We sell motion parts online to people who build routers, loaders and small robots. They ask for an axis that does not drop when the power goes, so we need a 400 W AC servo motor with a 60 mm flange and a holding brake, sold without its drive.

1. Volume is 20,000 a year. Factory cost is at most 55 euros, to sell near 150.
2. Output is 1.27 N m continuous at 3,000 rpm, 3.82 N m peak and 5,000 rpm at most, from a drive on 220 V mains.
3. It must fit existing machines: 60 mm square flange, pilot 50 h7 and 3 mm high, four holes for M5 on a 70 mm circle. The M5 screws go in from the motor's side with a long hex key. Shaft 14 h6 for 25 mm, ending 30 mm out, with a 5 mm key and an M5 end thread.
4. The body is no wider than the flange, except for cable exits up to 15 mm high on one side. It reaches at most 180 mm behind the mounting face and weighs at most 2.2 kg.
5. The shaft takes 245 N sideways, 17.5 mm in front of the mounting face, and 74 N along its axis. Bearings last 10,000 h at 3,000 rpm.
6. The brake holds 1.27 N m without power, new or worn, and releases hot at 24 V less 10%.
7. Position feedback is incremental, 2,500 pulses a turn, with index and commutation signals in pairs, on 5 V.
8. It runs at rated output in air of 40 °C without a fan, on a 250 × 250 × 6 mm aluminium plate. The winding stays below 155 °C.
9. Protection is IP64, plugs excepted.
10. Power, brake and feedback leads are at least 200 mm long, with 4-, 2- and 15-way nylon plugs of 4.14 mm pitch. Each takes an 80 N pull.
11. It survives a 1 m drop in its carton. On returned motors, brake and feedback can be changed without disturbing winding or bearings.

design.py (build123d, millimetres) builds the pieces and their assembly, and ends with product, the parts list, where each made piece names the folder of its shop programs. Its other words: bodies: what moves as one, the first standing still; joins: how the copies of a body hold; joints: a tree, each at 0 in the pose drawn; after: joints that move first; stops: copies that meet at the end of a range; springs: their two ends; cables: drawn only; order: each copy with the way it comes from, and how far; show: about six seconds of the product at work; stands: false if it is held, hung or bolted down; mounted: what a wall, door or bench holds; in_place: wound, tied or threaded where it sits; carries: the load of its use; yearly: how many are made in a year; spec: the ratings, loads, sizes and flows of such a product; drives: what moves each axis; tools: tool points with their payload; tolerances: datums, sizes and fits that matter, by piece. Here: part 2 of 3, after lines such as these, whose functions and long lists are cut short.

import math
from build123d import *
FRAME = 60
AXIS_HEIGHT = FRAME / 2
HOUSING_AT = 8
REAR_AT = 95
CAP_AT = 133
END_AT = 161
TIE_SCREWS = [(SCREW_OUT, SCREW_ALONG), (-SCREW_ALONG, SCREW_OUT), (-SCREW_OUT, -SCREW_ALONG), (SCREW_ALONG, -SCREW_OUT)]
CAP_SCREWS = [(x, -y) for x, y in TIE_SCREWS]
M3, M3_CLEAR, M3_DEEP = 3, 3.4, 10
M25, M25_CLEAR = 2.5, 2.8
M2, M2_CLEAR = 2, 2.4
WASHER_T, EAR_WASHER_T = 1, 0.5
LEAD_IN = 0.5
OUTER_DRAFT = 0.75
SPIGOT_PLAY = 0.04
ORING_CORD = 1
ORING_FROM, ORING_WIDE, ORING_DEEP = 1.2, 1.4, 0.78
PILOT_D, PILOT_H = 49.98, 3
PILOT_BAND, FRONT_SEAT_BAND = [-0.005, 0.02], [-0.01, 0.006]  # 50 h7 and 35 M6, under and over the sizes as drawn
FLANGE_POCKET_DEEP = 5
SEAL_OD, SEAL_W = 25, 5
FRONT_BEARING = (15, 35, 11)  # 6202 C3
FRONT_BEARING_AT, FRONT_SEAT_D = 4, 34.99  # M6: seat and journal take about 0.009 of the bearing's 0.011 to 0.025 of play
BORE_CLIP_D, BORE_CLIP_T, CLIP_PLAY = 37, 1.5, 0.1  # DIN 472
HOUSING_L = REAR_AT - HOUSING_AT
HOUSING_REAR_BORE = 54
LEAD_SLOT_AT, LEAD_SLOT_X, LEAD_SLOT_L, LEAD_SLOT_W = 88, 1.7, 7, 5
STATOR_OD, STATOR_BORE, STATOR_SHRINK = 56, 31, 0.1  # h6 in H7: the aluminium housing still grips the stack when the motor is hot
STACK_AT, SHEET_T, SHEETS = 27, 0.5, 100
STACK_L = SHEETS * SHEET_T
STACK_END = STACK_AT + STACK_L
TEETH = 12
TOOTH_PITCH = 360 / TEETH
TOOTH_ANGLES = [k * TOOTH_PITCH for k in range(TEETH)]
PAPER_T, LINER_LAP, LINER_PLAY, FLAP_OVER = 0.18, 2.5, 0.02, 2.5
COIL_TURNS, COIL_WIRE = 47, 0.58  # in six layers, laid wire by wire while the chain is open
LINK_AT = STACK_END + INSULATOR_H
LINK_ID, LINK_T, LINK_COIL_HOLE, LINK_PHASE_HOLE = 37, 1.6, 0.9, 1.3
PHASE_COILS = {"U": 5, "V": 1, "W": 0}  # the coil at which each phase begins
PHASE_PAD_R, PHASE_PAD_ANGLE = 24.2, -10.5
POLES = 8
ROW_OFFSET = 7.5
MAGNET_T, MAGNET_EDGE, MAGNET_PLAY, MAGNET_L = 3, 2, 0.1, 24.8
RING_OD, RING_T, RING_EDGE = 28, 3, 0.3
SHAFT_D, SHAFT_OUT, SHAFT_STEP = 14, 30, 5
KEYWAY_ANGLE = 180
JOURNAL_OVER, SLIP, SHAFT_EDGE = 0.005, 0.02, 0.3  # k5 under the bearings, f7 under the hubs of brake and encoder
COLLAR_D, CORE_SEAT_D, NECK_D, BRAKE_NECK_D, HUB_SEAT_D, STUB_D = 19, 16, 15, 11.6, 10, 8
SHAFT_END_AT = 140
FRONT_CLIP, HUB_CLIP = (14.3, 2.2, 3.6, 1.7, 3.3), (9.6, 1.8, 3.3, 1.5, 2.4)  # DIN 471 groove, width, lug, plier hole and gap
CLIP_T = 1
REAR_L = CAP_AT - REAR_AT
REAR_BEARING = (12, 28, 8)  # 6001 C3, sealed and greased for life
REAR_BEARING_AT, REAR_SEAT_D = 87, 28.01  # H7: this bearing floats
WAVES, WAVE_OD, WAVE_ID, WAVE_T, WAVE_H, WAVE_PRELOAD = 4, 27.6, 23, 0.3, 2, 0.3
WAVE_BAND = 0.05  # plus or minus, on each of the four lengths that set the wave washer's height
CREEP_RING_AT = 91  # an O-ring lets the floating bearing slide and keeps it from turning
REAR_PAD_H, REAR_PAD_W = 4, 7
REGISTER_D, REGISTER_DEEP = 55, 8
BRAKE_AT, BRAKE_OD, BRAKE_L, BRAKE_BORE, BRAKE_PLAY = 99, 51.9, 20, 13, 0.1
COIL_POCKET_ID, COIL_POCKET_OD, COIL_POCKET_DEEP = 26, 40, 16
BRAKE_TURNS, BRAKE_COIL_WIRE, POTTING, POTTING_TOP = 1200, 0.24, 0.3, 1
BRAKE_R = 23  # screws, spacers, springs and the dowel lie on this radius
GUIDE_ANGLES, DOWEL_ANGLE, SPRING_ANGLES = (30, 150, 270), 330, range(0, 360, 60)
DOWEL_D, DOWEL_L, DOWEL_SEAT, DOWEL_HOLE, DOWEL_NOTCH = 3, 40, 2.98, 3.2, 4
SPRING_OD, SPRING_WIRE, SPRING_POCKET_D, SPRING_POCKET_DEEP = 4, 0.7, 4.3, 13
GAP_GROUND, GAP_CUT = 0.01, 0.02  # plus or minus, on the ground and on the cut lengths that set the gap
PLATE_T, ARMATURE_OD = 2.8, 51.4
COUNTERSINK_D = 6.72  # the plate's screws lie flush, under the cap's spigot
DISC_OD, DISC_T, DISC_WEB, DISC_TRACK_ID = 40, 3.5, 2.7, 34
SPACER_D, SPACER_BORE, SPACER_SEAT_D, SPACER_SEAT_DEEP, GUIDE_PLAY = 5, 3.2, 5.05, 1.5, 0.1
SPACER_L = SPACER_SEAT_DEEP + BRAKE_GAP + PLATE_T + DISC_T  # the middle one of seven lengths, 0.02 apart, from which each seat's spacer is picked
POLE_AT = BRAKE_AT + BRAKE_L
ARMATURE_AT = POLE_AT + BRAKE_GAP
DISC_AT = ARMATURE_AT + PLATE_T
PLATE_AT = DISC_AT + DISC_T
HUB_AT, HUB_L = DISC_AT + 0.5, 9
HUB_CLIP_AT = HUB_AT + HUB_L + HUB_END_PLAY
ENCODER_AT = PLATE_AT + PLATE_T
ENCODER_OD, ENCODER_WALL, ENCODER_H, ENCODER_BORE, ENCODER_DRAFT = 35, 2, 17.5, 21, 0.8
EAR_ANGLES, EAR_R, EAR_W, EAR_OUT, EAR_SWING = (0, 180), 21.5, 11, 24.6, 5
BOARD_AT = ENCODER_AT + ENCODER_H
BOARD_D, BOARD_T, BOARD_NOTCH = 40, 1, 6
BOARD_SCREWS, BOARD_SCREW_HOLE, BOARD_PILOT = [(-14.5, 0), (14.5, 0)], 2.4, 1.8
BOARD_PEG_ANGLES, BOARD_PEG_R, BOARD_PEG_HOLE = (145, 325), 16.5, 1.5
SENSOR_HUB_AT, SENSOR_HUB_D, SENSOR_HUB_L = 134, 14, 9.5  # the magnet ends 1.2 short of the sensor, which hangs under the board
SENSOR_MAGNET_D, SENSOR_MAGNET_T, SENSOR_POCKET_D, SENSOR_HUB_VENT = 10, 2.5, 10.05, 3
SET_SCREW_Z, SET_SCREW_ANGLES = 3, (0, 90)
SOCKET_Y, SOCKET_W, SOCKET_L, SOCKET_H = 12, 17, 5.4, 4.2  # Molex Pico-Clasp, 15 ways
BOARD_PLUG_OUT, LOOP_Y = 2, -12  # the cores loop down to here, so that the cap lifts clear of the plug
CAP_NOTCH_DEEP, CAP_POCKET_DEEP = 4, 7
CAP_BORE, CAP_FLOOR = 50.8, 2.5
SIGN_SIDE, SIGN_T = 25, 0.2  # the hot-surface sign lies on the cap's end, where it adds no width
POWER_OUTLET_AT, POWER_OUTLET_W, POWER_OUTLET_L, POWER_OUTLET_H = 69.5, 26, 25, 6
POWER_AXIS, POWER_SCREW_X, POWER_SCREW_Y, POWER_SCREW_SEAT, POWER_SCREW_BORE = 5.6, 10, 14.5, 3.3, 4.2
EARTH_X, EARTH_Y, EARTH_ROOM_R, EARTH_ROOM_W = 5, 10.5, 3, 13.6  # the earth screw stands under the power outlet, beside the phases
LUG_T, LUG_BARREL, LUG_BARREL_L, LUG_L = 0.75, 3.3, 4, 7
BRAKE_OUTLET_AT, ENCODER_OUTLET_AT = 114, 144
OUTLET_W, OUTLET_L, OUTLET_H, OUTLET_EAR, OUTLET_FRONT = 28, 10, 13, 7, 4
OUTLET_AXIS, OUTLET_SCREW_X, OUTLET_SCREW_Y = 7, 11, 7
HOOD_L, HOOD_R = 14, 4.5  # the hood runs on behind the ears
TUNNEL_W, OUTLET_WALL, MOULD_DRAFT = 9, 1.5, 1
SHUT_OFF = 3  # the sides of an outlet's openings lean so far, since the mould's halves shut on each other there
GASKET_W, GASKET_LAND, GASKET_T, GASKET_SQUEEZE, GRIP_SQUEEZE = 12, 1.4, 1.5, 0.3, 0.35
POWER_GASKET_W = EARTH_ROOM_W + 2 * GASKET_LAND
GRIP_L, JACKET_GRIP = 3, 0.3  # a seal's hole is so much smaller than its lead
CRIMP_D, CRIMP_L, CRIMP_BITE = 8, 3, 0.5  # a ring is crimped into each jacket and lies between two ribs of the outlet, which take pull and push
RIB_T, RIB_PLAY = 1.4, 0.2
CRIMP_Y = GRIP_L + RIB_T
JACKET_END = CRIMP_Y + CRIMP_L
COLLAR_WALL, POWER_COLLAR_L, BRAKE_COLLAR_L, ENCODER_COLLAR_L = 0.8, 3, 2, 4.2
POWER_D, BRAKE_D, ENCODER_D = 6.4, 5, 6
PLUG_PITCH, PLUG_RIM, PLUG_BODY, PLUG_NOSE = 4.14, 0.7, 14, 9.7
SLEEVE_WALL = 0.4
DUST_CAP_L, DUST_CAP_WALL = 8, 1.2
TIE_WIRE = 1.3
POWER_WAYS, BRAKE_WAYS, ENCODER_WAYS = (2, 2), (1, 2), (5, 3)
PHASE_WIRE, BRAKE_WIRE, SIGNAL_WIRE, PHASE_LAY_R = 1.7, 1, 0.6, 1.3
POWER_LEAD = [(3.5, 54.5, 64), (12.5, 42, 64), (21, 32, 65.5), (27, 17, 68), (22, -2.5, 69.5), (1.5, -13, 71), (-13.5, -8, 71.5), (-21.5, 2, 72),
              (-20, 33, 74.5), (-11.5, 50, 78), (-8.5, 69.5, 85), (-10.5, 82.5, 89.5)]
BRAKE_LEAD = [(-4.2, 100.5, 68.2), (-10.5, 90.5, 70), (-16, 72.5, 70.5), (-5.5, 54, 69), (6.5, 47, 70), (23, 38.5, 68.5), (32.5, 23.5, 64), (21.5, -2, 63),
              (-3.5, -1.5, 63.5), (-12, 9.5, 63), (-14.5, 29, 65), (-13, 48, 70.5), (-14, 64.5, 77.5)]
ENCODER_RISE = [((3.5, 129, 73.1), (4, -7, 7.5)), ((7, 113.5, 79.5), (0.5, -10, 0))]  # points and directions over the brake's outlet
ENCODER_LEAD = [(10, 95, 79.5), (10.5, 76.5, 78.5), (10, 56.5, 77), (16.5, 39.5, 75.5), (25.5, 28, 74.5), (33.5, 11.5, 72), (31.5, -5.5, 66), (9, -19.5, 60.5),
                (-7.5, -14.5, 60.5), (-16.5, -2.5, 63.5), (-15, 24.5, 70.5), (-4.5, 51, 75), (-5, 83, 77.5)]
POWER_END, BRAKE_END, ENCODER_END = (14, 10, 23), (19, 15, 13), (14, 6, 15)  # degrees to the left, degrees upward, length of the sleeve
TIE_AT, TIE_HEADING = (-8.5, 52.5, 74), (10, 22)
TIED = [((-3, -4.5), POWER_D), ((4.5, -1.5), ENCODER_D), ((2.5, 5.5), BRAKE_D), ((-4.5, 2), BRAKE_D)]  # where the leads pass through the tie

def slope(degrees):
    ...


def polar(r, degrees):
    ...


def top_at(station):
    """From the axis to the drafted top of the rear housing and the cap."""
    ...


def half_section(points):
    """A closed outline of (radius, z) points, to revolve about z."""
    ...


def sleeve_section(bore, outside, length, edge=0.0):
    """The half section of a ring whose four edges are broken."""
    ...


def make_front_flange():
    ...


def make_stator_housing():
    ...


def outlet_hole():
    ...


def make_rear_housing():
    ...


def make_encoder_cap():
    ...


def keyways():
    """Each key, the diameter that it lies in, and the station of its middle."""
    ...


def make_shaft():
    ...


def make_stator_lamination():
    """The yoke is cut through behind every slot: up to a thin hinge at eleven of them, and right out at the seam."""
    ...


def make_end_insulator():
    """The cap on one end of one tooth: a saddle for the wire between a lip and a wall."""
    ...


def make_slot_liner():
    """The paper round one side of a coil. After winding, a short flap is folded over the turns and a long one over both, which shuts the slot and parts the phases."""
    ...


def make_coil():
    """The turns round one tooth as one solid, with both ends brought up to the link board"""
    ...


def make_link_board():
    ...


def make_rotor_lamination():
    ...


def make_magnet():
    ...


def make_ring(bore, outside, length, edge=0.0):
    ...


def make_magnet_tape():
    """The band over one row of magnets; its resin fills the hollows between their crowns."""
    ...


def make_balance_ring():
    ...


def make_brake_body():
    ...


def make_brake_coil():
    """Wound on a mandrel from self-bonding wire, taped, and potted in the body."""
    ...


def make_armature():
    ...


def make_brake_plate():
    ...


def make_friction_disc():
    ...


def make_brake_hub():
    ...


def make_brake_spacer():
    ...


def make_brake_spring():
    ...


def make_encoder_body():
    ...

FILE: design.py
def board_outline():
    with BuildSketch() as outline:
        Circle(BOARD_D / 2)
        with Locations(*[polar(EAR_R, a) for a in EAR_ANGLES]):  # a driver passes here to the body's screws
            Circle(BOARD_NOTCH / 2, mode=Mode.SUBTRACT)
    return outline.sketch


def make_encoder_board():
    with BuildPart() as board:
        extrude(board_outline(), amount=BOARD_T)
        with Locations(*BOARD_SCREWS):
            Hole(BOARD_SCREW_HOLE / 2)
        with Locations(*[polar(BOARD_PEG_R, a) for a in BOARD_PEG_ANGLES]):
            Hole(BOARD_PEG_HOLE / 2)
    return board.part


def make_encoder_hub():
    r, bore, pocket, edge = SENSOR_HUB_D / 2, STUB_D / 2, SENSOR_POCKET_D / 2, RING_EDGE
    deep, floor, top = SHAFT_END_AT - SENSOR_HUB_AT, SENSOR_HUB_L - SENSOR_MAGNET_T, SENSOR_HUB_L
    with BuildPart() as hub:
        revolve(half_section([
            (bore + edge, 0), (r - edge, 0), (r, edge), (r, top - edge), (r - edge, top), (pocket + edge, top), (pocket, top - edge), (pocket, floor),
            (SENSOR_HUB_VENT / 2, floor), (SENSOR_HUB_VENT / 2, deep), (bore, deep), (bore, edge)]), Axis.Z)
        for a in SET_SCREW_ANGLES:
            with BuildSketch(Plane((0, 0, SET_SCREW_Z), z_dir=(*polar(1, a), 0))):
                Circle(M3 / 2)
            extrude(amount=SENSOR_HUB_D, mode=Mode.SUBTRACT)
    return hub.part


def arch(width, axis, y, lean=MOULD_DRAFT):
    """An arch that stands on z = 0 at y, with leaning legs that run into a round top about the cable's axis."""
    x, rise = polar(width / 2, lean)
    spring = axis + rise
    foot = x + spring * slope(lean)
    with BuildSketch(Plane.XZ.offset(-y)) as shape:
        with BuildLine():
            Polyline((x, spring), (foot, 0), (-foot, 0), (-x, spring))
            ThreePointArc((-x, spring), (0, axis + width / 2), (x, spring))
        make_face()
    return shape.sketch


def bay(width, axis, start, end, lean=MOULD_DRAFT):
    """A length of arched room under an outlet, with drafted ends."""
    with BuildPart() as room:
        extrude(arch(width, axis, start, lean), amount=end - start, dir=(0, 1, 0))
        with BuildSketch():
            with Locations((0, start)):
                Rectangle(2 * width, end - start, align=(Align.CENTER, Align.MIN))
        extrude(amount=OUTLET_H, taper=MOULD_DRAFT, mode=Mode.INTERSECT)
    return room.part


def outlet_tunnel(length, axis, cable, gasket):
    """The room under an outlet, open below and in front: a bay for the seal and one for the crimp ring, with ribs between that only the jacket passes."""
    bays = [bay(cable + RIB_PLAY, axis, -1, length - OUTLET_WALL), bay(TUNNEL_W, axis, -1, GRIP_L + RIB_PLAY, SHUT_OFF), bay(TUNNEL_W, axis, CRIMP_Y - RIB_PLAY, JACKET_END + RIB_PLAY)]
    with BuildPart() as tunnel:
        add(bays)
        with BuildSketch(Plane.XY.offset(GASKET_T - GASKET_SQUEEZE)):
            Rectangle(gasket + 2 * RIB_PLAY, 3 * length)
        extrude(amount=-GASKET_T, taper=-SHUT_OFF)
    return tunnel.part


def lead_tunnel():
    return outlet_tunnel(HOOD_L, OUTLET_AXIS, ENCODER_D, GASKET_W)


def power_tunnel():
    """Behind the ribs it widens: the earth core turns round there, and the earth screw stands under the flat roof."""
    start, end = JACKET_END + RIB_T, POWER_OUTLET_L - OUTLET_WALL
    rooms = [outlet_tunnel(POWER_OUTLET_L, POWER_AXIS, POWER_D, POWER_GASKET_W), bay(TUNNEL_W, POWER_AXIS, start, end)]
    with BuildPart() as tunnel:
        add(rooms)
        with BuildSketch():
            with Locations((0, start)):
                Rectangle(EARTH_ROOM_W, end - start, align=(Align.CENTER, Align.MIN))
            with Locations((EARTH_X, EARTH_Y)):
                Circle(EARTH_ROOM_R + 0.1)
                Rectangle(EARTH_X, EARTH_ROOM_R + 0.1, align=(Align.MAX, Align.MAX))
        extrude(amount=POWER_OUTLET_H - OUTLET_WALL, taper=MOULD_DRAFT)
        with Locations((EARTH_X, EARTH_Y)):
            Cylinder(EARTH_ROOM_R + GASKET_LAND + RIB_PLAY, 2 * (GASKET_T - GASKET_SQUEEZE))
    return tunnel.part


def make_lead_outlet():
    front = (Align.CENTER, Align.MIN)
    hood, tunnel = TUNNEL_W + 2 * OUTLET_WALL, lead_tunnel()
    screws = [(side * OUTLET_SCREW_X, OUTLET_SCREW_Y) for side in (-1, 1)]
    with BuildPart() as outlet:
        with BuildSketch():
            RectangleRounded(OUTLET_W, OUTLET_L, 0.8, align=front)
        extrude(amount=OUTLET_H, taper=MOULD_DRAFT)
        with BuildSketch(Plane.XY.offset(OUTLET_H)):  # the ears lie lower than the front wall and the hood
            with Locations(*[(side * (hood + OUTLET_W) / 2, OUTLET_FRONT) for side in (-1, 1)]):
                RectangleRounded(OUTLET_W, OUTLET_W, 1.5, align=front)
        extrude(amount=OUTLET_EAR - OUTLET_H, taper=MOULD_DRAFT, mode=Mode.SUBTRACT)
        with BuildSketch(Plane.XY.offset(OUTLET_H)):  # the hood runs on to the gasket's end
            with Locations((0, OUTLET_FRONT)):
                Rectangle(hood, HOOD_L - OUTLET_FRONT - RIB_PLAY, align=front)
        extrude(amount=GASKET_T - GASKET_SQUEEZE - OUTLET_H, taper=-MOULD_DRAFT)
        fillet(outlet.edges().group_by(Axis.Z)[-1].sort_by(Axis.Y)[-1], HOOD_R)
        add(tunnel, mode=Mode.SUBTRACT)
        with BuildSketch():  # cored from below
            with Locations(*[(side * (OUTLET_SCREW_X - 0.5), OUTLET_WALL) for side in (-1, 1)]):
                RectangleRounded(4, 2.6, 0.6, align=front)
        extrude(amount=OUTLET_EAR - OUTLET_WALL, taper=MOULD_DRAFT, mode=Mode.SUBTRACT)
        with BuildSketch(Plane.XY.offset(OUTLET_EAR)):
            with Locations(*screws):
                Circle(M25_CLEAR / 2 + 0.08)
        extrude(amount=-OUTLET_EAR, taper=0.6, mode=Mode.SUBTRACT)
    return outlet.part


def make_power_outlet():
    front, tunnel = (Align.CENTER, Align.MIN), power_tunnel()
    screws = [(side * POWER_SCREW_X, POWER_SCREW_Y) for side in (-1, 1)]
    with BuildPart() as outlet:
        Box(2 * POWER_OUTLET_W, 3 * POWER_OUTLET_L, POWER_OUTLET_H, align=(Align.CENTER, Align.CENTER, Align.MIN))
        extrude(arch(TUNNEL_W + 2 * OUTLET_WALL, POWER_AXIS, -1), amount=POWER_OUTLET_L + 2, dir=(0, 1, 0))
        with BuildSketch():
            RectangleRounded(POWER_OUTLET_W, POWER_OUTLET_L, 1, align=front)
        extrude(amount=OUTLET_H, taper=MOULD_DRAFT, mode=Mode.INTERSECT)
        add(tunnel, mode=Mode.SUBTRACT)
        with BuildSketch():  # cored from below
            for start, end in ((OUTLET_WALL, EARTH_Y - OUTLET_WALL), (POWER_SCREW_Y + POWER_SCREW_BORE, POWER_OUTLET_L - OUTLET_WALL)):
                with Locations(*[(side * (POWER_SCREW_X + 0.5), start) for side in (-1, 1)]):
                    RectangleRounded(2, end - start, 0.8, align=front)
        extrude(amount=POWER_OUTLET_H - OUTLET_WALL, taper=MOULD_DRAFT, mode=Mode.SUBTRACT)
        with Locations(*[(x, y, POWER_OUTLET_H) for x, y in screws]):
            Hole(POWER_SCREW_BORE / 2, POWER_OUTLET_H - POWER_SCREW_SEAT)
        with Locations(*screws):
            Cone(M2_CLEAR / 2, M2_CLEAR / 2 + 0.06, POWER_SCREW_SEAT, align=(Align.CENTER, Align.CENTER, Align.MIN), mode=Mode.SUBTRACT)
    return outlet.part


def make_outlet_seal(gasket, axis, cable, hole, collar):
    """A gasket with a block that seals on the jacket, and a collar that lines the hole in the metal; the outlet squeezes gasket and block."""
    with BuildPart() as seal:
        extrude(gasket, amount=GASKET_T)
        extrude(arch(TUNNEL_W + 2 * GRIP_SQUEEZE, axis, 0, SHUT_OFF), amount=GRIP_L, dir=(0, 1, 0))
        with BuildSketch(Plane.XZ):
            with Locations((0, axis)):
                Circle((cable - JACKET_GRIP) / 2)
        extrude(amount=-GRIP_L, mode=Mode.SUBTRACT)
        extrude(hole, amount=-collar)
        with BuildSketch(Plane.XY.offset(-collar)):
            add(hole)
            offset(amount=-COLLAR_WALL)
        extrude(amount=collar + GASKET_T, mode=Mode.SUBTRACT)
    return seal.part


def make_power_seal():
    with BuildSketch() as gasket:  # its window leaves the housing bare for the earth lug
        Rectangle(POWER_GASKET_W, POWER_OUTLET_L, align=(Align.CENTER, Align.MIN))
        with Locations((EARTH_X, EARTH_Y)):
            Circle(EARTH_ROOM_R + GASKET_LAND)
            Circle(EARTH_ROOM_R, mode=Mode.SUBTRACT)
            RectangleRounded(EARTH_ROOM_W - 2 * EARTH_X, POWER_OUTLET_L - 2 * OUTLET_WALL - EARTH_Y, 1, align=(Align.CENTER, Align.MIN), mode=Mode.SUBTRACT)
    with BuildSketch() as slot:
        with Locations((-LEAD_SLOT_X, LEAD_SLOT_AT - POWER_OUTLET_AT)):
            SlotOverall(LEAD_SLOT_L, LEAD_SLOT_W)
    return make_outlet_seal(gasket.sketch, POWER_AXIS, POWER_D, slot.sketch, POWER_COLLAR_L)


def lead_gasket():
    with BuildSketch() as gasket:
        Rectangle(GASKET_W, HOOD_L, align=(Align.CENTER, Align.MIN))
    return gasket.sketch


def make_brake_seal():
    return make_outlet_seal(lead_gasket(), OUTLET_AXIS, BRAKE_D, outlet_hole(), BRAKE_COLLAR_L)


def make_encoder_seal():
    return make_outlet_seal(lead_gasket(), OUTLET_AXIS, ENCODER_D, outlet_hole(), ENCODER_COLLAR_L)


# Bought parts

def make_socket_screw(d, length):
    """ISO 4762."""
    head, key = {2: (3.8, 1.5), 2.5: (4.5, 2), 3: (5.5, 2.5)}[d]
    with BuildPart() as screw:
        revolve(half_section([
            (0, -length), (0.38 * d, -length), (d / 2, 0.12 * d - length), (d / 2, 0), (head / 2, 0), (head / 2, 0.9 * d), (head / 2 - 0.08 * d, d), (0, d)]), Axis.Z)
        with BuildSketch(Plane.XY.offset(d)):
            RegularPolygon(key / 2, 6, major_radius=False)
        extrude(amount=-0.55 * d, mode=Mode.SUBTRACT)
    return screw.part


def make_pan_screw(d, length):
    """ISO 7045, and the tapping screw with the same head."""
    head, high = {2.2: (4.2, 1.8), 2.5: (5, 2.1), 3: (5.6, 2.4)}[d]
    with BuildPart() as screw:
        revolve(half_section([(0, -length), (0.38 * d, -length), (d / 2, 0.12 * d - length), (d / 2, 0), (head / 2, 0), (head / 2, high), (0, high)]), Axis.Z)
        fillet(screw.edges().filter_by(GeomType.CIRCLE).sort_by(Axis.Z)[-1], high / 2)
        with BuildSketch(Plane.XY.offset(high)):
            Rectangle(d, d / 5)
            Rectangle(d / 5, d)
        extrude(amount=-high / 2, mode=Mode.SUBTRACT)
    return screw.part


def make_countersunk_screw(length):
    """ISO 10642, M3."""
    r, head = M3 / 2, COUNTERSINK_D / 2
    with BuildPart() as screw:
        revolve(half_section([(0, -length), (r - 0.3, -length), (r, 0.3 - length), (r, r - head), (head, 0), (0, 0)]), Axis.Z)
        with BuildSketch():
            RegularPolygon(1, 6, major_radius=False)
        extrude(amount=-1.3, mode=Mode.SUBTRACT)
    return screw.part


def make_dowel():
    """ISO 2338."""
    with BuildPart() as pin:
        Cylinder(DOWEL_D / 2, DOWEL_L, align=(Align.CENTER, Align.CENTER, Align.MIN))
        chamfer(pin.edges().filter_by(GeomType.CIRCLE), RING_EDGE)
    return pin.part


def make_crimp_ring(cable):
    """As it is after crimping."""
    return make_ring(cable - CRIMP_BITE, CRIMP_D, CRIMP_L, 0.1)


def make_set_screw():
    """ISO 4026, M3 x 3."""
    with BuildPart() as screw:
        revolve(half_section([(0, -M3), (1.15, -M3), (M3 / 2, 0.35 - M3), (M3 / 2, 0), (0, 0)]), Axis.Z)
        with BuildSketch():
            RegularPolygon(0.75, 6, major_radius=False)
        extrude(amount=-1.2, mode=Mode.SUBTRACT)
    return screw.part


def make_spring_washer():
    """DIN 7980, M3, pressed flat."""
    with BuildPart() as washer:
        revolve(sleeve_section(3.1, 5.6, WASHER_T), Axis.Z)
        Box(M3, 0.3, 3 * WASHER_T, align=(Align.MIN, Align.CENTER, Align.CENTER), mode=Mode.SUBTRACT)
    return washer.part


def make_bearing_rings(size):
    """The inner ring, and the outer ring with its balls and seals as one solid"""
    bore, outside, width = size
    between, pitch, ball = bore + 0.32 * (outside - bore), (bore + outside) / 4, 0.15 * (outside - bore)
    with BuildPart() as inner:
        revolve(sleeve_section(bore, between, width, 0.3), Axis.Z)
        with Locations((0, 0, width / 2)):
            Torus(pitch, ball + 0.02, mode=Mode.SUBTRACT)
    with BuildPart() as outer:
        revolve(sleeve_section(between + 0.1, outside, width, 0.3), Axis.Z)
        with Locations((0, 0, width / 2)):
            Cylinder(pitch + 0.6 * ball, width - 2, mode=Mode.SUBTRACT)
            with PolarLocations(pitch, 8):
                Sphere(ball)
    return inner.part, outer.part


def make_shaft_seal():
    r, out, w = FRONT_BEARING[0] / 2, SEAL_OD / 2, SEAL_W
    with BuildPart() as seal:
        revolve(half_section([
            (r + 0.3, 0), (r + 2, 0), (r + 2.3, 0.6), (r + 2.9, 0.6), (r + 3.2, 0), (out - 0.4, 0), (out, 0.5), (out, w - 0.5), (out - 0.4, w), (out - 1.3, w), (out - 1.4, 1.6),
            (r + 1.7, 1.6), (r + 1.7, w - 0.3), (r + 1.1, w - 0.3), (r, w - 1.4), (r + 0.9, 1.4), (r, 0.6), (r, 0.3)]), Axis.Z)
        with Locations((0, 0, w - 1.7)):
            Torus(r + 1.8, 0.4)  # the garter spring
    return seal.part


def make_o_ring(bore):
    """As it lies on the floor of its groove, before the bore squeezes it."""
    with BuildPart() as ring:
        Torus((bore - SPIGOT_PLAY + ORING_CORD) / 2 - ORING_DEEP, ORING_CORD / 2)
    return ring.part


def make_creep_ring():
    with BuildPart() as ring:
        Torus((REAR_BEARING[1] + ORING_CORD) / 2, ORING_CORD / 2)
    return ring.part


def make_wave_washer():
    """Drawn a little into the floor of its seat, on which it presses."""
    wave = (WAVE_H + WAVE_PRELOAD - WAVE_T) / 2
    rims = [Edge.make_spline([(*polar(d / 2, a), wave + wave * math.cos(math.radians(WAVES * a))) for a in range(0, 360, 10)], periodic=True) for d in (WAVE_ID, WAVE_OD)]
    with BuildPart() as washer:
        extrude(Face.make_surface_from_curves(*rims), amount=WAVE_T, dir=(0, 0, 1))
    return washer.part


def make_bore_circlip():
    """DIN 472, 35 x 1.5."""
    outer, width, lug, hole, gap = BORE_CLIP_D / 2, 3.4, 5.4, 2.5, 6.8
    eyes = [(side * (gap / 2 + hole), lug - outer - 1.4) for side in (-1, 1)]
    with BuildPart() as ring:
        with BuildSketch():
            Circle(outer)
            with Locations((0, -0.2 * width)):
                Circle(outer - 0.8 * width, mode=Mode.SUBTRACT)
            with Locations(*eyes):
                Circle(hole + 0.1)
                Circle(hole / 2, mode=Mode.SUBTRACT)
            Rectangle(gap, 2 * outer, align=(Align.CENTER, Align.MAX), mode=Mode.SUBTRACT)
        extrude(amount=BORE_CLIP_T)
    return ring.part


def make_shaft_circlip(size):
    """DIN 471."""
    groove, width, lug, hole, gap = size
    inner, across = groove / 2, gap / 2 + hole
    with BuildPart() as ring:
        with BuildSketch():
            with Locations((0, 0.2 * width)):
                Circle(inner + 0.8 * width)
            with Locations((0, -0.6 * inner)):
                Rectangle(gap + 4 * hole, inner + lug, align=(Align.CENTER, Align.MAX))
            Circle(inner + lug, mode=Mode.INTERSECT)
            Circle(inner, mode=Mode.SUBTRACT)
            Rectangle(gap, groove + lug, align=(Align.CENTER, Align.MAX), mode=Mode.SUBTRACT)
            with Locations(*[(side * across, -math.sqrt((inner + lug - hole) ** 2 - across**2)) for side in (-1, 1)]):
                Circle(hole / 2, mode=Mode.SUBTRACT)
        extrude(amount=CLIP_T)
    return ring.part


def make_key(size):
    """DIN 6885, form A."""
    width, length, _ = size
    with BuildPart() as key:
        with BuildSketch():
            SlotOverall(length, width)
        extrude(amount=width)
        chamfer(key.faces().sort_by(Axis.Z)[0].edges() + key.faces().sort_by(Axis.Z)[-1].edges(), 0.25)
    return key.part


def make_sensor_magnet():
    with BuildPart() as magnet:
        Cylinder(SENSOR_MAGNET_D / 2, SENSOR_MAGNET_T, align=(Align.CENTER, Align.CENTER, Align.MIN))
        chamfer(magnet.edges().filter_by(GeomType.CIRCLE), 0.2)
    return magnet.part


def make_earth_lug():
    with BuildPart() as lug:
        with BuildSketch():
            Circle(2.85)
            Rectangle(LUG_L - LUG_BARREL_L + 0.6, 2.8, align=(Align.MIN, Align.CENTER))
            Circle(1.6, mode=Mode.SUBTRACT)
        extrude(amount=LUG_T)
        with BuildSketch(Plane.YZ.offset(LUG_L)):
            with Locations((0, LUG_BARREL / 2)):
                Circle(LUG_BARREL / 2)
                Circle(LUG_BARREL / 2 - LUG_T, mode=Mode.SUBTRACT)
        extrude(amount=-LUG_BARREL_L)
    return lug.part


def make_board_socket():
    with BuildPart() as socket:
        Box(SOCKET_W, SOCKET_L, SOCKET_H, align=(Align.CENTER, Align.CENTER, Align.MIN))
        with Locations((0, 1, SOCKET_H / 2)):
            Box(SOCKET_W - 1.6, SOCKET_L, SOCKET_H - 0.9, mode=Mode.SUBTRACT)
    return socket.part


def make_board_plug():
    with BuildPart() as plug:
        Box(SOCKET_W - 1.6, SOCKET_L - 1, SOCKET_H - 0.9, align=(Align.CENTER, Align.MAX, Align.CENTER))
        Box(SOCKET_W + 1, BOARD_PLUG_OUT, SOCKET_H - 0.2, align=(Align.CENTER, Align.MIN, Align.CENTER))
    return plug.part


def plug_size(columns, rows):
    return (columns * PLUG_PITCH + 2 * PLUG_RIM, rows * PLUG_PITCH + 2 * PLUG_RIM)


def make_lead_plug(columns, rows):
    """The wires enter at z = 0; the latch lies on the side toward +x."""
    wide, high = plug_size(columns, rows)
    with BuildPart() as plug:
        with BuildSketch():
            RectangleRounded(wide, high, 0.8)
        extrude(amount=PLUG_BODY)
        with BuildSketch(Plane.XY.offset(PLUG_BODY)):
            with GridLocations(PLUG_PITCH, PLUG_PITCH, columns, rows):
                RectangleRounded(PLUG_PITCH - 0.6, PLUG_PITCH - 0.6, 1)
                Circle(1.1, mode=Mode.SUBTRACT)
        extrude(amount=PLUG_NOSE)
        with BuildSketch(Plane.XZ):
            with Locations((wide / 2, 0)):
                Polygon((0, 7), (1.4, 7), (1.8, 2), (2.8, 2), (2.6, PLUG_BODY), (0.8, PLUG_BODY), (1.4, 9), (0, 9), align=None)
        extrude(amount=1.7, both=True)
    return plug.part


def make_dust_cap(columns, rows):
    wide, high = columns * PLUG_PITCH - 0.6, rows * PLUG_PITCH - 0.6
    with BuildPart() as cap:
        with BuildSketch():
            RectangleRounded(wide + 4 * DUST_CAP_WALL, high + 4 * DUST_CAP_WALL, 3.4)
        extrude(amount=DUST_CAP_L)
        fillet(cap.faces().sort_by(Axis.Z)[-1].edges(), 2)
        fillet(cap.faces().sort_by(Axis.Z)[0].edges(), 1)
        with BuildSketch():
            RectangleRounded(wide - 0.06, high - 0.06, 1)  # the vinyl is stretched over the plug's nose
        extrude(amount=DUST_CAP_L - DUST_CAP_WALL, mode=Mode.SUBTRACT)
    return cap.part


def make_warning_sign():
    """ISO 7010 W017, hot surface: a triangular label."""
    with BuildPart() as sign:
        with BuildSketch() as outline:
            Polygon(*[polar(SIGN_SIDE / math.sqrt(3), a) for a in (90, 210, 330)], align=None)
            fillet(outline.vertices(), 1)
        extrude(amount=SIGN_T)
    return sign.part


# Places

MOTOR = Plane((0, 0, AXIS_HEIGHT), (-1, 0, 0), (0, 1, 0)).location
TURNED_OVER = Rot(180, 0, 0)


def at(station, xy=(0, 0), turn=0):
    return MOTOR * Location((*xy, station), (0, 0, turn))


def point(station, xy=(0, 0)):
    return [round(v, 3) for v in at(station, xy).position]


def key_place(key, d, station):
    return MOTOR * Plane((key[2] - d / 2, 0, station), (0, 0, 1), (-1, 0, 0)).location


def outlet_place(station):
    return Location((0, station, AXIS_HEIGHT + top_at(station)), (-OUTER_DRAFT, 0, 0))


def crimp_place(outlet, axis):
    return outlet * Location((0, CRIMP_Y, axis), (-90, 0, 0))


POWER_OUTLET = Location((0, POWER_OUTLET_AT, FRAME))
BRAKE_OUTLET, ENCODER_OUTLET = outlet_place(BRAKE_OUTLET_AT), outlet_place(ENCODER_OUTLET_AT)
EARTH_LUG = POWER_OUTLET * Location((EARTH_X, EARTH_Y), 90)
ORING_MID = ORING_FROM + ORING_WIDE / 2
FRONT_BEARING_MID = FRONT_BEARING_AT + FRONT_BEARING[2] / 2
MAGNET_PLACES = [(STACK_AT + row * (STACK_L - MAGNET_L), KEYWAY_ANGLE + (0.5 - row) * ROW_OFFSET + k * 360 / POLES) for row in (0, 1) for k in range(POLES)]


def pointing(origin, left, up):
    """A place whose z runs to the rear, turned so many degrees to the left and upward."""
    (y, x), (level, z) = polar(1, left), polar(1, up)
    return Plane(origin, (y, x, 0), (-x * level, y * level, z)).location


POWER_SLEEVE, BRAKE_SLEEVE, ENCODER_SLEEVE = (
    pointing(lead[-1], *end[:2]) for lead, end in ((POWER_LEAD, POWER_END), (BRAKE_LEAD, BRAKE_END), (ENCODER_LEAD, ENCODER_END)))
POWER_PLUG, BRAKE_PLUG, ENCODER_PLUG = POWER_SLEEVE * Pos(0, 0, POWER_END[2]), BRAKE_SLEEVE * Pos(0, 0, BRAKE_END[2]), ENCODER_SLEEVE * Pos(0, 0, ENCODER_END[2])
CAP_ON_PLUG = Pos(0, 0, PLUG_BODY + PLUG_NOSE + DUST_CAP_WALL - DUST_CAP_L)

if __name__ == "__main__":
    stator_lamination, rotor_lamination, magnet = make_stator_lamination(), make_rotor_lamination(), make_magnet()
    insulator, liner, coil = make_end_insulator(), make_slot_liner(), make_coil()
    tape, balance_ring, lead_outlet = make_magnet_tape(), make_balance_ring(), make_lead_outlet()
    front_inner, front_outer = make_bearing_rings(FRONT_BEARING)
    rear_inner, rear_outer = make_bearing_rings(REAR_BEARING)
    spring, spacer, brake_screw = make_brake_spring(), make_brake_spacer(), make_countersunk_screw(35)
    washer, flange_screw, rear_screw, cap_screw = make_spring_washer(), *(make_socket_screw(M3, length) for length in (12, 45, 30))
    outlet_screw, power_screw, set_screw = make_socket_screw(M25, 10), make_socket_screw(M2, 6), make_set_screw()
    ear_screw, board_screw = make_pan_screw(M25, 5), make_pan_screw(2.2, 6.5)
    ear_washer = make_ring(2.7, 6, EAR_WASHER_T)
    output_key, rotor_key, brake_key = (key_place(*keyway) * make_key(keyway[0]) for keyway in keyways())
    assembly = Compound(children=[
        at(0) * make_front_flange(),  # Front flange-1
        at(HOUSING_AT) * make_stator_housing(),  # Stator housing-1
        at(REAR_AT) * make_rear_housing(),  # Rear housing-1
        at(CAP_AT) * make_encoder_cap(),  # Encoder cap-1
        at(END_AT) * make_warning_sign(),  # Warning sign-1
        at(0) * make_shaft(),  # Shaft-1
        *[at(FLANGE_POCKET_DEEP, xy) * TURNED_OVER * washer for xy in TIE_SCREWS],  # Spring washer
        *[at(FLANGE_POCKET_DEEP - WASHER_T, xy) * TURNED_OVER * flange_screw for xy in TIE_SCREWS],  # Flange screw
        *[at(CAP_AT, xy) * rear_screw for xy in TIE_SCREWS],  # Rear housing screw
        *[at(END_AT - CAP_POCKET_DEEP, xy) * cap_screw for xy in CAP_SCREWS],  # Cap screw
        at(HOUSING_AT + ORING_MID) * make_o_ring(STATOR_OD),  # Flange O-ring-1
        at(REAR_AT - ORING_MID) * make_o_ring(HOUSING_REAR_BORE),  # Rear O-ring-1
        at(CAP_AT - ORING_MID) * make_o_ring(REGISTER_D),  # Cap O-ring-1
        at(-PILOT_H) * make_shaft_seal(),  # Shaft seal-1
        at(FRONT_BEARING_AT) * front_inner,  # Front bearing inner ring-1
        at(FRONT_BEARING_AT) * front_outer,  # Front bearing outer ring-1
        at(FRONT_BEARING_AT + FRONT_BEARING[2]) * make_bore_circlip(),  # Bore circlip-1
        at(FRONT_BEARING_AT - CLIP_T) * make_shaft_circlip(FRONT_CLIP),  # Shaft circlip-1
        at(REAR_BEARING_AT) * rear_inner,  # Rear bearing inner ring-1
        at(REAR_BEARING_AT) * rear_outer,  # Rear bearing outer ring-1
        at(REAR_BEARING_AT + REAR_BEARING[2]) * make_wave_washer(),  # Wave washer-1
        at(CREEP_RING_AT) * make_creep_ring(),  # Bearing O-ring-1
        *[at(STACK_AT + k * SHEET_T) * stator_lamination for k in range(SHEETS)],  # Stator lamination
        *[at(STACK_AT, turn=a) * TURNED_OVER * insulator for a in TOOTH_ANGLES],  # End insulator
        *[at(STACK_END, turn=a) * insulator for a in TOOTH_ANGLES],  # End insulator
        *[at(STACK_AT + STACK_L / 2, turn=a) * liner for a in TOOTH_ANGLES],  # Slot liner
        *[at(STACK_AT + STACK_L / 2, turn=a) * TURNED_OVER * liner for a in TOOTH_ANGLES],  # Slot liner
        *[at(STACK_AT + STACK_L / 2, turn=a) * coil for a in TOOTH_ANGLES],  # Coil
        at(LINK_AT) * make_link_board(),  # Link board-1
        EARTH_LUG * make_earth_lug(),  # Earth lug-1
        EARTH_LUG * Pos(0, 0, LUG_T) * washer,  # Spring washer-5
        EARTH_LUG * Pos(0, 0, LUG_T + WASHER_T) * make_pan_screw(M3, 5),  # Earth screw-1
        *[at(STACK_AT + k * SHEET_T, turn=KEYWAY_ANGLE) * rotor_lamination for k in range(SHEETS // 2)],  # Rotor lamination
        *[at(STACK_AT + (k + 1) * SHEET_T, turn=KEYWAY_ANGLE) * TURNED_OVER * rotor_lamination for k in range(SHEETS // 2, SHEETS)],  # Rotor lamination
        *[at(station, turn=a) * magnet for station, a in MAGNET_PLACES],  # Magnet
        *[at(station, turn=a) * tape for station, a in MAGNET_PLACES[::POLES]],  # Magnet tape
        *[at(station) * balance_ring for station in (STACK_AT - RING_T, STACK_END)],  # Balance ring
        output_key,  # Output key-1
        rotor_key,  # Rotor key-1
        brake_key,  # Brake key-1
        at(BRAKE_AT) * make_brake_body(),  # Brake body-1
        at(REAR_AT - REAR_PAD_H, polar(BRAKE_R, DOWEL_ANGLE)) * make_dowel(),  # Brake dowel-1
        at(POLE_AT - COIL_POCKET_DEEP) * make_brake_coil(),  # Brake coil-1
        *[at(POLE_AT - SPRING_POCKET_DEEP, polar(BRAKE_R, a)) * spring for a in SPRING_ANGLES],  # Brake spring
        *[at(POLE_AT - SPACER_SEAT_DEEP, polar(BRAKE_R, a)) * spacer for a in GUIDE_ANGLES],  # Brake spacer
        at(ARMATURE_AT) * make_armature(),  # Armature-1
        at(HUB_AT, turn=KEYWAY_ANGLE) * make_brake_hub(),  # Brake hub-1
        at(HUB_CLIP_AT) * make_shaft_circlip(HUB_CLIP),  # Hub circlip-1
        at(DISC_AT, turn=KEYWAY_ANGLE) * make_friction_disc(),  # Friction disc-1
        at(PLATE_AT) * make_brake_plate(),  # Brake plate-1
        *[at(ENCODER_AT, polar(BRAKE_R, a)) * brake_screw for a in GUIDE_ANGLES],  # Brake screw
        at(SENSOR_HUB_AT) * make_encoder_hub(),  # Encoder hub-1
        *[at(SENSOR_HUB_AT + SET_SCREW_Z, polar((STUB_D - SLIP) / 2 + M3, a), a) * Rot(0, 90, 0) * set_screw for a in SET_SCREW_ANGLES],  # Hub set screw
        at(SENSOR_HUB_AT + SENSOR_HUB_L - SENSOR_MAGNET_T) * make_sensor_magnet(),  # Encoder magnet-1
        at(ENCODER_AT) * make_encoder_body(),  # Encoder body-1
        *[at(ENCODER_AT + ENCODER_WALL, polar(EAR_R, a)) * ear_washer for a in EAR_ANGLES],  # Encoder washer
        *[at(ENCODER_AT + ENCODER_WALL + EAR_WASHER_T, polar(EAR_R, a)) * ear_screw for a in EAR_ANGLES],  # Encoder screw
        at(BOARD_AT) * make_encoder_board(),  # Encoder board-1
        *[at(BOARD_AT + BOARD_T, xy) * board_screw for xy in BOARD_SCREWS],  # Board screw
        at(BOARD_AT + BOARD_T, (0, SOCKET_Y)) * make_board_socket(),  # Board socket-1
        at(BOARD_AT + BOARD_T + SOCKET_H / 2, (0, SOCKET_Y + SOCKET_L / 2)) * make_board_plug(),  # Board plug-1
        POWER_OUTLET * make_power_outlet(),  # Power outlet-1
        POWER_OUTLET * make_power_seal(),  # Power seal-1
        *[POWER_OUTLET * Pos(side * POWER_SCREW_X, POWER_SCREW_Y, POWER_SCREW_SEAT) * power_screw for side in (-1, 1)],  # Power outlet screw
        *[place * lead_outlet for place in (BRAKE_OUTLET, ENCODER_OUTLET)],  # Lead outlet
        BRAKE_OUTLET * make_brake_seal(),  # Brake seal-1
        ENCODER_OUTLET * make_encoder_seal(),  # Encoder seal-1
        *[place * Pos(side * OUTLET_SCREW_X, OUTLET_SCREW_Y, OUTLET_EAR) * outlet_screw for place in (BRAKE_OUTLET, ENCODER_OUTLET) for side in (-1, 1)],  # Lead outlet screw
        crimp_place(POWER_OUTLET, POWER_AXIS) * make_crimp_ring(POWER_D),  # Power crimp ring-1
        crimp_place(BRAKE_OUTLET, OUTLET_AXIS) * make_crimp_ring(BRAKE_D),  # Brake crimp ring-1
        crimp_place(ENCODER_OUTLET, OUTLET_AXIS) * make_crimp_ring(ENCODER_D),  # Encoder crimp ring-1

        POWER_SLEEVE * make_ring(POWER_D, POWER_D + 2 * SLEEVE_WALL, POWER_END[2]),  # Power sleeve-1
        BRAKE_SLEEVE * make_ring(BRAKE_D, BRAKE_D + 2 * SLEEVE_WALL, BRAKE_END[2]),  # Brake sleeve-1
        ENCODER_SLEEVE * make_ring(ENCODER_D, ENCODER_D + 2 * SLEEVE_WALL, ENCODER_END[2]),  # Encoder sleeve-1
        POWER_PLUG * make_lead_plug(*POWER_WAYS),  # Power plug-1
        BRAKE_PLUG * Rot(0, 0, 180) * make_lead_plug(*BRAKE_WAYS),  # Brake plug-1
        ENCODER_PLUG * make_lead_plug(*ENCODER_WAYS),  # Encoder plug-1
        POWER_PLUG * CAP_ON_PLUG * make_dust_cap(*POWER_WAYS),  # Power plug cap-1
        ENCODER_PLUG * CAP_ON_PLUG * make_dust_cap(*ENCODER_WAYS),  # Encoder plug cap-1
    ])


def copies(name, count):
    return [f"{name}-{k + 1}" for k in range(count)]


def made(folder, material, finish, **more):
    return {"folder": folder, "material": material, "finish": finish, **more}


def bought(name, material, finish, grams, **more):
    return {"bought": name, "material": material, "finish": finish, "grams": grams, **more}


def held(r, z, band, angle=0):
    """The plane face at this radius and height lies within plus or minus band of its place, from the face on which the piece seats."""
    return {"at": [*polar(r, angle), z], "place": band}


def fitted(d, z, size):
    """The round face of this diameter at this height keeps to a band about its size as drawn."""
    return {"at": [d / 2, 0, z], "size": size}


def put(names, way, travel):
    return {"put": [names] if isinstance(names, str) else names, "from": way, "travel": travel}


def one_by_one(names, way, travel):
    return [put(name, way, travel) for name in names]


def outward(angle):
    x, y = polar(1, angle)
    return [-x, 0, y]


def along(place, way=(0, 0, 1)):
    """A direction of a place, in the product's frame."""
    return list((place * Pos(*way)).position - place.position)


def via(place, xyz, way):
    return ["frame", list((place * Pos(*xyz)).position), along(place, Vector(way).normalized())]


def lead(d, outlet, axis, points, plug, rise=()):
    """A jacket from the inner end of its crimp ring, round the loop, to its plug."""
    start = [via(outlet, (0, y, axis), (0, -1, 0)) for y in (JACKET_END, 0)] + [["frame", list(p), list(Vector(way).normalized())] for p, way in rise]
    path, loop, last = [Vector(start[-1][1]), *map(Vector, points)], [], via(plug, (0, 0, 0), (0, 0, 1))
    for a, b, c in zip(path, path[1:], path[2:]):
        loop.append(["frame", list(b), list(((b - a).normalized() * (c - b).length + (c - b).normalized() * (b - a).length).normalized())])
    return {"d": d, "finish": "black rubber", "through": [*start, *loop, ["frame", list(points[-1]), last[2]], last]}


POWER_JACKET = lead(POWER_D, POWER_OUTLET, POWER_AXIS, POWER_LEAD, POWER_PLUG)
BRAKE_JACKET = lead(BRAKE_D, BRAKE_OUTLET, OUTLET_AXIS, BRAKE_LEAD, BRAKE_PLUG)
ENCODER_JACKET = lead(ENCODER_D, ENCODER_OUTLET, OUTLET_AXIS, ENCODER_LEAD, ENCODER_PLUG, ENCODER_RISE)


def in_jacket(jacket, across, up):
    """A core's way from the plug to the crimp ring, so far off the middle of its jacket."""
    through = []
    for body, middle, back in reversed(jacket["through"]):
        way = -Vector(back)
        side = way.cross(Vector(0, 0, 1)).normalized()
        through.append([body, list(Vector(middle) + side * across + side.cross(way) * up), list(way)])
    return through


def phase_core(finish, phase, lay, place, r):
    """A core down through its place in the housing's slot, round behind the link board at this radius, and into its hole, where it is soldered from the open end."""
    bend, slot, x = 3.2 * PHASE_WIRE, LEAD_SLOT_AT - POWER_OUTLET_AT, LEAD_SLOT_X + place * PHASE_WIRE
    across, up = polar(PHASE_LAY_R, lay)
    aside = x + across
    pad = PHASE_COILS[phase] * TOOTH_PITCH + PHASE_PAD_ANGLE
    way = 1 if pad > 90 else -1
    first = math.degrees(math.acos((x - way * bend) / (r + bend))) + way * 6
    around = lambda radius, a, station, dip=0: via(MOTOR, (*polar(radius, a), station), (*polar(math.cos(dip), a + 90 * way), -math.sin(dip)))
    return {"d": PHASE_WIRE, "finish": finish, "through": [
        *in_jacket(POWER_JACKET, across, up),
        via(POWER_OUTLET, (-x + aside / 2, slot - bend, POWER_AXIS + up), (-aside, 2 * bend, 0)), via(POWER_OUTLET, (-x, slot, POWER_AXIS + up - bend), (0, 0, -1)),
        via(MOTOR, (x, r + bend, LEAD_SLOT_AT), (0, -1, 0)), around(r, first, LEAD_SLOT_AT), around(r, pad - 25 * way, LEAD_SLOT_AT),
        around(PHASE_PAD_R, pad, LINK_AT + LINK_T, math.radians(55))]}


def earth_core():
    """It runs over the phases to the outlet's rear wall and back into its lug: a loop of slack, so that it is the last core to go taut."""
    mouth, (x, z) = EARTH_Y + LUG_L, polar(TUNNEL_W / 2 - PHASE_WIRE / 2, 138)
    high, low = Vector(x, mouth, POWER_AXIS + z), Vector(EARTH_X, mouth, LUG_BARREL / 2)
    apex = (high + low) / 2 + Vector(0, (low - high).length / 2, 0)
    return {"d": PHASE_WIRE, "finish": "#b5c820 plastic", "through": [
        *in_jacket(POWER_JACKET, *polar(PHASE_LAY_R, 135)), via(POWER_OUTLET, high, (0, 1, 0)), via(POWER_OUTLET, apex, (low - high).normalized()), via(POWER_OUTLET, low, (0, -1, 0))]}


def brake_core(finish, side):
    """A core from the jacket, down through the wall, forward through the notches of plate and armature, and along the body's slot to the coil."""
    bend, x, over = 3.2 * BRAKE_WIRE, 0.6 * side, BRAKE_R + 1
    down, into = BRAKE_OUTLET_AT + JACKET_END + bend, POLE_AT - COIL_POCKET_DEEP / 2
    return {"d": BRAKE_WIRE, "finish": finish, "through": [
        *in_jacket(BRAKE_JACKET, -x, 0), via(BRAKE_OUTLET, (-x, JACKET_END + bend, OUTLET_AXIS - bend), (0, 0, -1)),
        via(MOTOR, (x, over + bend, down), (0, -1, 0)), via(MOTOR, (x, over, down - bend), (0, 0, -1)),
        via(MOTOR, (x, over, into + bend), (0, 0, -1)), via(MOTOR, (x, over - bend, into), (0, -1, 0)), via(MOTOR, (x, COIL_POCKET_OD / 2 - POTTING, into), (0, -1, 0))]}


def signal_core(k):
    """The core of the encoder lead that goes to way k + 1 of the board's plug, by a loop of slack under the cap's floor."""
    pitch, bend, turn, way = SIGNAL_WIRE + 0.1, 2.6, 2, 7 - k
    x, row = (2 - k // 3) * pitch, (k % 3 - 1) * pitch
    down, wall, plug = ENCODER_OUTLET_AT + JACKET_END + bend, CAP_BORE / 2 - 0.6, BOARD_AT + BOARD_T + SOCKET_H / 2
    mouth = SOCKET_Y + SOCKET_L / 2 + BOARD_PLUG_OUT
    return {"d": SIGNAL_WIRE, "finish": ("red", "black", "blue", "green", "yellow")[k % 5] + " plastic", "through": [
        *in_jacket(ENCODER_JACKET, -x, row), via(ENCODER_OUTLET, (-x, JACKET_END + bend + row, OUTLET_AXIS - bend), (0, 0, -1)),
        via(MOTOR, (x, wall, down + row), (0, -1, 0)), via(MOTOR, (x, mouth, down + row + pitch), (0, -1, 0)),
        via(MOTOR, (way, LOOP_Y, plug + 4 * turn), (0, -1, 0)), via(MOTOR, (way, LOOP_Y - turn, plug + 3 * turn), (0, 0, -1)), via(MOTOR, (way, LOOP_Y, plug + 2 * turn), (0, 1, 0)),
        via(MOTOR, (way, mouth + 1, plug + 2 * turn), (0, 1, 0)), via(MOTOR, (way, mouth + 1 + turn, plug + turn), (0, 0, -1)), via(MOTOR, (way, mouth + 1, plug), (0, -1, 0)),
        via(MOTOR, (way, mouth, plug), (0, -1, 0))]}


def twist_tie():
    """The white wire, drawn tight round the leads."""
    ring, through = pointing(TIE_AT, *TIE_HEADING), []
    for (before, _), (centre, d), (after, _) in zip(TIED[-1:] + TIED, TIED, TIED[1:] + TIED):
        for way in ((Vector(centre) - Vector(before)).normalized(), (Vector(after) - Vector(centre)).normalized()):
            through.append(via(ring, tuple(Vector(centre) + Vector(way.Y, -way.X) * (d / 2 + TIE_WIRE)), tuple(way)))
    return {"d": TIE_WIRE, "finish": "white plastic", "through": through + through[:1]}


FRONT, REAR, ABOVE = [0, -1, 0], [0, 1, 0], [0, 0, 1]
OFF_TOP = [0, slope(OUTER_DRAFT), 1]
STATOR_STACK, ROTOR_STACK = copies("Stator lamination", SHEETS), copies("Rotor lamination", SHEETS)
ROTOR_PACKS = {"front pack": ROTOR_STACK[:SHEETS // 2], "rear pack": ROTOR_STACK[SHEETS // 2:]}
COILS, LINERS, INSULATORS, MAGNETS = copies("Coil", TEETH), copies("Slot liner", 2 * TEETH), copies("End insulator", 2 * TEETH), copies("Magnet", 2 * POLES)

product = {
    "name": "AC servo motor, 400 W, 60 mm flange, with holding brake",
    "yearly": 20000,
    "pieces": {
        "Front flange": made("front_flange", "aluminium A380", "black paint", inside="aluminium"),  # painted black, with its mounting face, pilot rim and seats bright
        "Stator housing": made("stator_housing", "aluminium 6063-T6", "#343836 paint"),
        "Rear housing": made("rear_housing", "aluminium A380", "#343836 paint"),
        "Encoder cap": made("encoder_cap", "aluminium A380", "#343836 paint"),
        "Shaft": made("shaft", "steel C45", "bright steel"),
        "Stator lamination": made("stator_lamination", "electrical steel M400-50A", "grey steel"),
        "Rotor lamination": made("rotor_lamination", "electrical steel M400-50A", "grey steel"),
        "End insulator": made("end_insulator", "PPS-GF40", "#e6dfc8 plastic"),
        "Link board": made("link_board", "FR4", "green plastic"),
        "Balance ring": made("balance_ring", "brass C360", "brass"),
        "Brake body": made("brake_body", "sintered steel", "blackened steel"),
        "Brake spring": made("brake_spring", "spring steel", "bright steel"),
        "Brake spacer": made("brake_spacer", "free-cutting steel 11SMnPb30", "zinc steel"),
        "Armature": made("armature", "steel DC01", "blackened steel"),
        "Friction disc": made("friction_disc", "bakelite", "#5a4632 plastic"),  # a phenolic friction compound
        "Brake plate": made("brake_plate", "steel DC01", "blackened steel"),
        "Brake hub": made("brake_hub", "sintered steel", "blackened steel"),
        "Encoder hub": made("encoder_hub", "brass C360", "brass"),
        "Encoder body": made("encoder_body", "PBT-GF30 V0", "black plastic"),
        "Encoder board": made("encoder_board", "FR4", "green plastic"),
        "Power outlet": made("power_outlet", "PA6-GF30 V0", "black plastic"),
        "Lead outlet": made("lead_outlet", "PA6-GF30 V0", "black plastic"),
        "Power seal": made("power_seal", "silicone", "black rubber"),
        "Brake seal": made("brake_seal", "silicone", "black rubber"),
        "Encoder seal": made("encoder_seal", "silicone", "black rubber"),
        "Coil": bought(f"enamelled copper wire {COIL_WIRE} mm, class F, coil of {COIL_TURNS} turns", "copper", "copper", 14.4),
        "Slot liner": bought(f"aramid slot liner paper {PAPER_T} mm, 220 C, cut and creased", "aramid paper", "#efe6c0 plastic", 0.24, flexible=True),
        "Magnet": bought("neodymium arc magnet N42SH, 24.8 x 9.6 x 3, nickel plated", "neodymium", "nickel", 4.6),
        "Magnet tape": bought("glass banding tape 0.2 mm, epoxy bound", "glass fibre", "#d8d0a0 plastic", 1.8),
        "Brake coil": bought(f"enamelled copper wire {BRAKE_COIL_WIRE} mm, self-bonding, class F, brake coil of {BRAKE_TURNS} turns, 24 V 12.2 W", "copper", "copper", 50),
        "Front bearing inner ring": bought("ball bearing 6202-2RS C3, 15 x 35 x 11", "steel", "bright steel", 14),
        "Front bearing outer ring": bought("ball bearing 6202-2RS C3, 15 x 35 x 11", "steel", "bright steel", 31),
        "Rear bearing inner ring": bought("ball bearing 6001-2RS C3, 12 x 28 x 8", "steel", "bright steel", 7),
        "Rear bearing outer ring": bought("ball bearing 6001-2RS C3, 12 x 28 x 8", "steel", "bright steel", 15),
        "Wave washer": bought(f"wave spring washer for bearing 6001, 27.6 x 23 x 0.3, {WAVES} waves, 2.8 free, 65 N at 2", "spring steel", "bright steel", 0.43, flexible=True),
        "Bore circlip": bought("bore circlip DIN 472 35 x 1.5, groove 37 x 1.6", "spring steel", "blackened spring steel", 3.3),
        "Shaft circlip": bought("shaft circlip DIN 471 15 x 1, groove 14.3 x 1.1", "spring steel", "blackened spring steel", 0.72),
        "Hub circlip": bought("shaft circlip DIN 471 10 x 1, groove 9.6 x 1.1", "spring steel", "blackened spring steel", 0.43),
        "Shaft seal": bought("rotary shaft seal 15 x 25 x 5, type AS, fkm", "rubber", "black rubber", 3),
        "Flange O-ring": {"bought": "ORING 54x1"},
        "Rear O-ring": {"bought": "ORING 52x1"},
        "Cap O-ring": {"bought": "ORING 53x1"},
        "Bearing O-ring": {"bought": "ORING 28x1"},
        "Output key": bought("parallel key DIN6885 A 5 x 5 x 20, steel C45", "steel C45", "bright steel", 3.7),
        "Rotor key": bought("parallel key DIN6885 A 3 x 3 x 45, steel C45", "steel C45", "bright steel", 3.1),
        "Brake key": bought("parallel key DIN6885 A 3 x 3 x 8, steel C45", "steel C45", "bright steel", 0.5),
        "Spring washer": bought("spring lock washer M3, DIN 7980, square section, 3.1 x 5.6 x 1", "spring steel", "blackened spring steel", 0.13),
        "Flange screw": {"bought": "ISO4762 M3x12", "finish": "blackened steel"},
        "Rear housing screw": {"bought": "ISO4762 M3x45", "finish": "blackened steel"},
        "Cap screw": {"bought": "ISO4762 M3x30", "finish": "blackened steel"},
        "Brake screw": {"bought": "ISO10642 M3x35", "finish": "blackened steel"},
        "Brake dowel": {"bought": "ISO2338 3x40"},
        "Power outlet screw": {"bought": "ISO4762 M2x6", "finish": "blackened steel"},
        "Lead outlet screw": {"bought": "ISO4762 M2.5x10", "finish": "blackened steel"},
        "Encoder washer": {"bought": "ISO7089 M2.5"},
        "Encoder screw": {"bought": "ISO7045 M2.5x5"},
        "Board screw": {"bought": "TAPPING 2.2x6.5"},
        "Hub set screw": {"bought": "ISO4026 M3x3"},
        "Earth screw": {"bought": "ISO7045 M3x5"},
        "Earth lug": bought("crimp ring terminal M3, short, bare, 0.5-1.5 mm2", "copper, tinned", "tin", 0.35),
        **{f"{lead} crimp ring": bought(f"crimp ferrule {CRIMP_D} x {CRIMP_L} for a {d} mm jacket, strain relief 100 N", "aluminium", "aluminium", 0.2)
           for lead, d in (("Power", POWER_D), ("Brake", BRAKE_D), ("Encoder", ENCODER_D))},
        "Encoder magnet": bought("neodymium disc magnet 10 x 2.5, N35SH, magnetised across its diameter", "neodymium", "nickel", 1.5),
        "Board socket": bought("Molex Pico-Clasp socket 202396-1507, 15 ways, 1 A, 105 C", "nylon", "#e6dfc8 plastic", 0.4),
        "Board plug": bought("Molex Pico-Clasp plug 501330-1500, 15 ways, 1 A, 105 C", "nylon", "white plastic", 0.3),
        "Power plug": bought("nylon plug AMP 172167-1 with crimp contacts, 4 ways, 600 V 9.5 A", "nylon", "white plastic", 2),
        "Brake plug": bought("nylon plug AMP 172165-1 with crimp contacts, 2 ways, 600 V 9.5 A", "nylon", "white plastic", 1.1),
        "Encoder plug": bought("nylon plug AMP 172171-1 with crimp contacts, 15 ways, 600 V 3 A", "nylon", "white plastic", 6),
        "Power plug cap": bought("vinyl protective cap for a 4-way plug", "pvc", "#f5d020 plastic", 1),
        "Encoder plug cap": bought("vinyl protective cap for a 15-way plug", "pvc", "#f0a020 plastic", 2),
        "Power sleeve": bought("heat-shrink sleeve 9.5 mm, glue lined", "polyolefin", "black rubber", 0.3),
        "Brake sleeve": bought("heat-shrink sleeve 6.4 mm, glue lined", "polyolefin", "black rubber", 0.1),
        "Encoder sleeve": bought("heat-shrink sleeve 8 mm, glue lined", "polyolefin", "black rubber", 0.2),
        "Warning sign": bought("warning label ISO 7010 W017, hot surface, triangle of 25 mm side, polyester, 150 C", "polyester", "#f5d020 plastic", 0.1),
    },
    # The brake's gap is the spacer's length less its seat's depth, the armature and the friction disc.
    "tolerances": {
        "Brake body": {"features": [held(COIL_POCKET_ID / 2 - 1, BRAKE_L, GAP_GROUND),
                                    *[held(BRAKE_R + SPACER_D / 2 - LEAD_IN, BRAKE_L - SPACER_SEAT_DEEP, GAP_CUT, a) for a in GUIDE_ANGLES]]},
        "Brake spacer": {"features": [held(SPACER_D / 2 - LEAD_IN, SPACER_L, GAP_GROUND)]},
        "Armature": {"datums": [[DISC_TRACK_ID / 2, 0, 0]], "features": [held(DISC_TRACK_ID / 2, PLATE_T, GAP_GROUND)]},
        "Friction disc": {"datums": [[DISC_TRACK_ID / 2 + 1, 0, 0]], "features": [held(DISC_TRACK_ID / 2 + 1, DISC_T, GAP_CUT)]},
        # The wave washer's room runs from the flange's shoulder through both housings, less the bearings and the shaft between them.
        "Front flange": {"datums": [[FRAME / 2 - 1, 0, HOUSING_AT], [FRONT_SEAT_D / 2, 0, FRONT_BEARING_MID], [*TIE_SCREWS[0], HOUSING_AT - 1]],
                         "features": [held(FRONT_SEAT_D / 2 - 1, FRONT_BEARING_AT, WAVE_BAND),
                                      fitted(FRONT_SEAT_D, FRONT_BEARING_MID, FRONT_SEAT_BAND), fitted(PILOT_D, -PILOT_H / 2, PILOT_BAND)]},
        "Stator housing": {"datums": [[FRAME / 2 - 1, 0, 0], [STATOR_OD / 2, 0, HOUSING_L / 2], [0, FRAME / 2, HOUSING_L / 2]],
                           "features": [held(FRAME / 2 - 1, HOUSING_L, WAVE_BAND)]},
        "Rear housing": {"datums": [[FRAME / 2 - 1, 0, 0], [REAR_SEAT_D / 2, 0, -WAVE_H], [*TIE_SCREWS[0], REAR_L / 2]],
                         "features": [held(WAVE_ID / 2, WAVE_H, WAVE_BAND)]},
        # The journals are drawn in the middle of k5.
        "Shaft": {"datums": [[COLLAR_D / 2 - 1, 0, FRONT_BEARING_AT + FRONT_BEARING[2]], [(FRONT_BEARING[0] + JOURNAL_OVER) / 2, 0, FRONT_BEARING_MID]],
                  "features": [held(NECK_D / 2 - 1, REAR_BEARING_AT, WAVE_BAND), fitted(SHAFT_D, -SHAFT_OUT / 2, "h6"),
                               *[fitted(bore + JOURNAL_OVER, z + width / 2, "js5") for (bore, _, width), z in ((FRONT_BEARING, FRONT_BEARING_AT), (REAR_BEARING, REAR_BEARING_AT))]]},
    },
    "bodies": {
        "frame": ["Stator housing-1"],
        "rotor": ["Shaft-1", *ROTOR_STACK, *MAGNETS, *copies("Magnet tape", 2), *copies("Balance ring", 2), "Output key-1", "Rotor key-1", "Brake key-1",
                  "Front bearing inner ring-1", "Rear bearing inner ring-1", "Shaft circlip-1", "Brake hub-1", "Hub circlip-1", "Friction disc-1",
                  "Encoder hub-1", *copies("Hub set screw", 2), "Encoder magnet-1"],
        # The friction disc turns with the rotor, but is free to slide on its hub by half the brake's gap
        "armature": ["Armature-1"],
    },
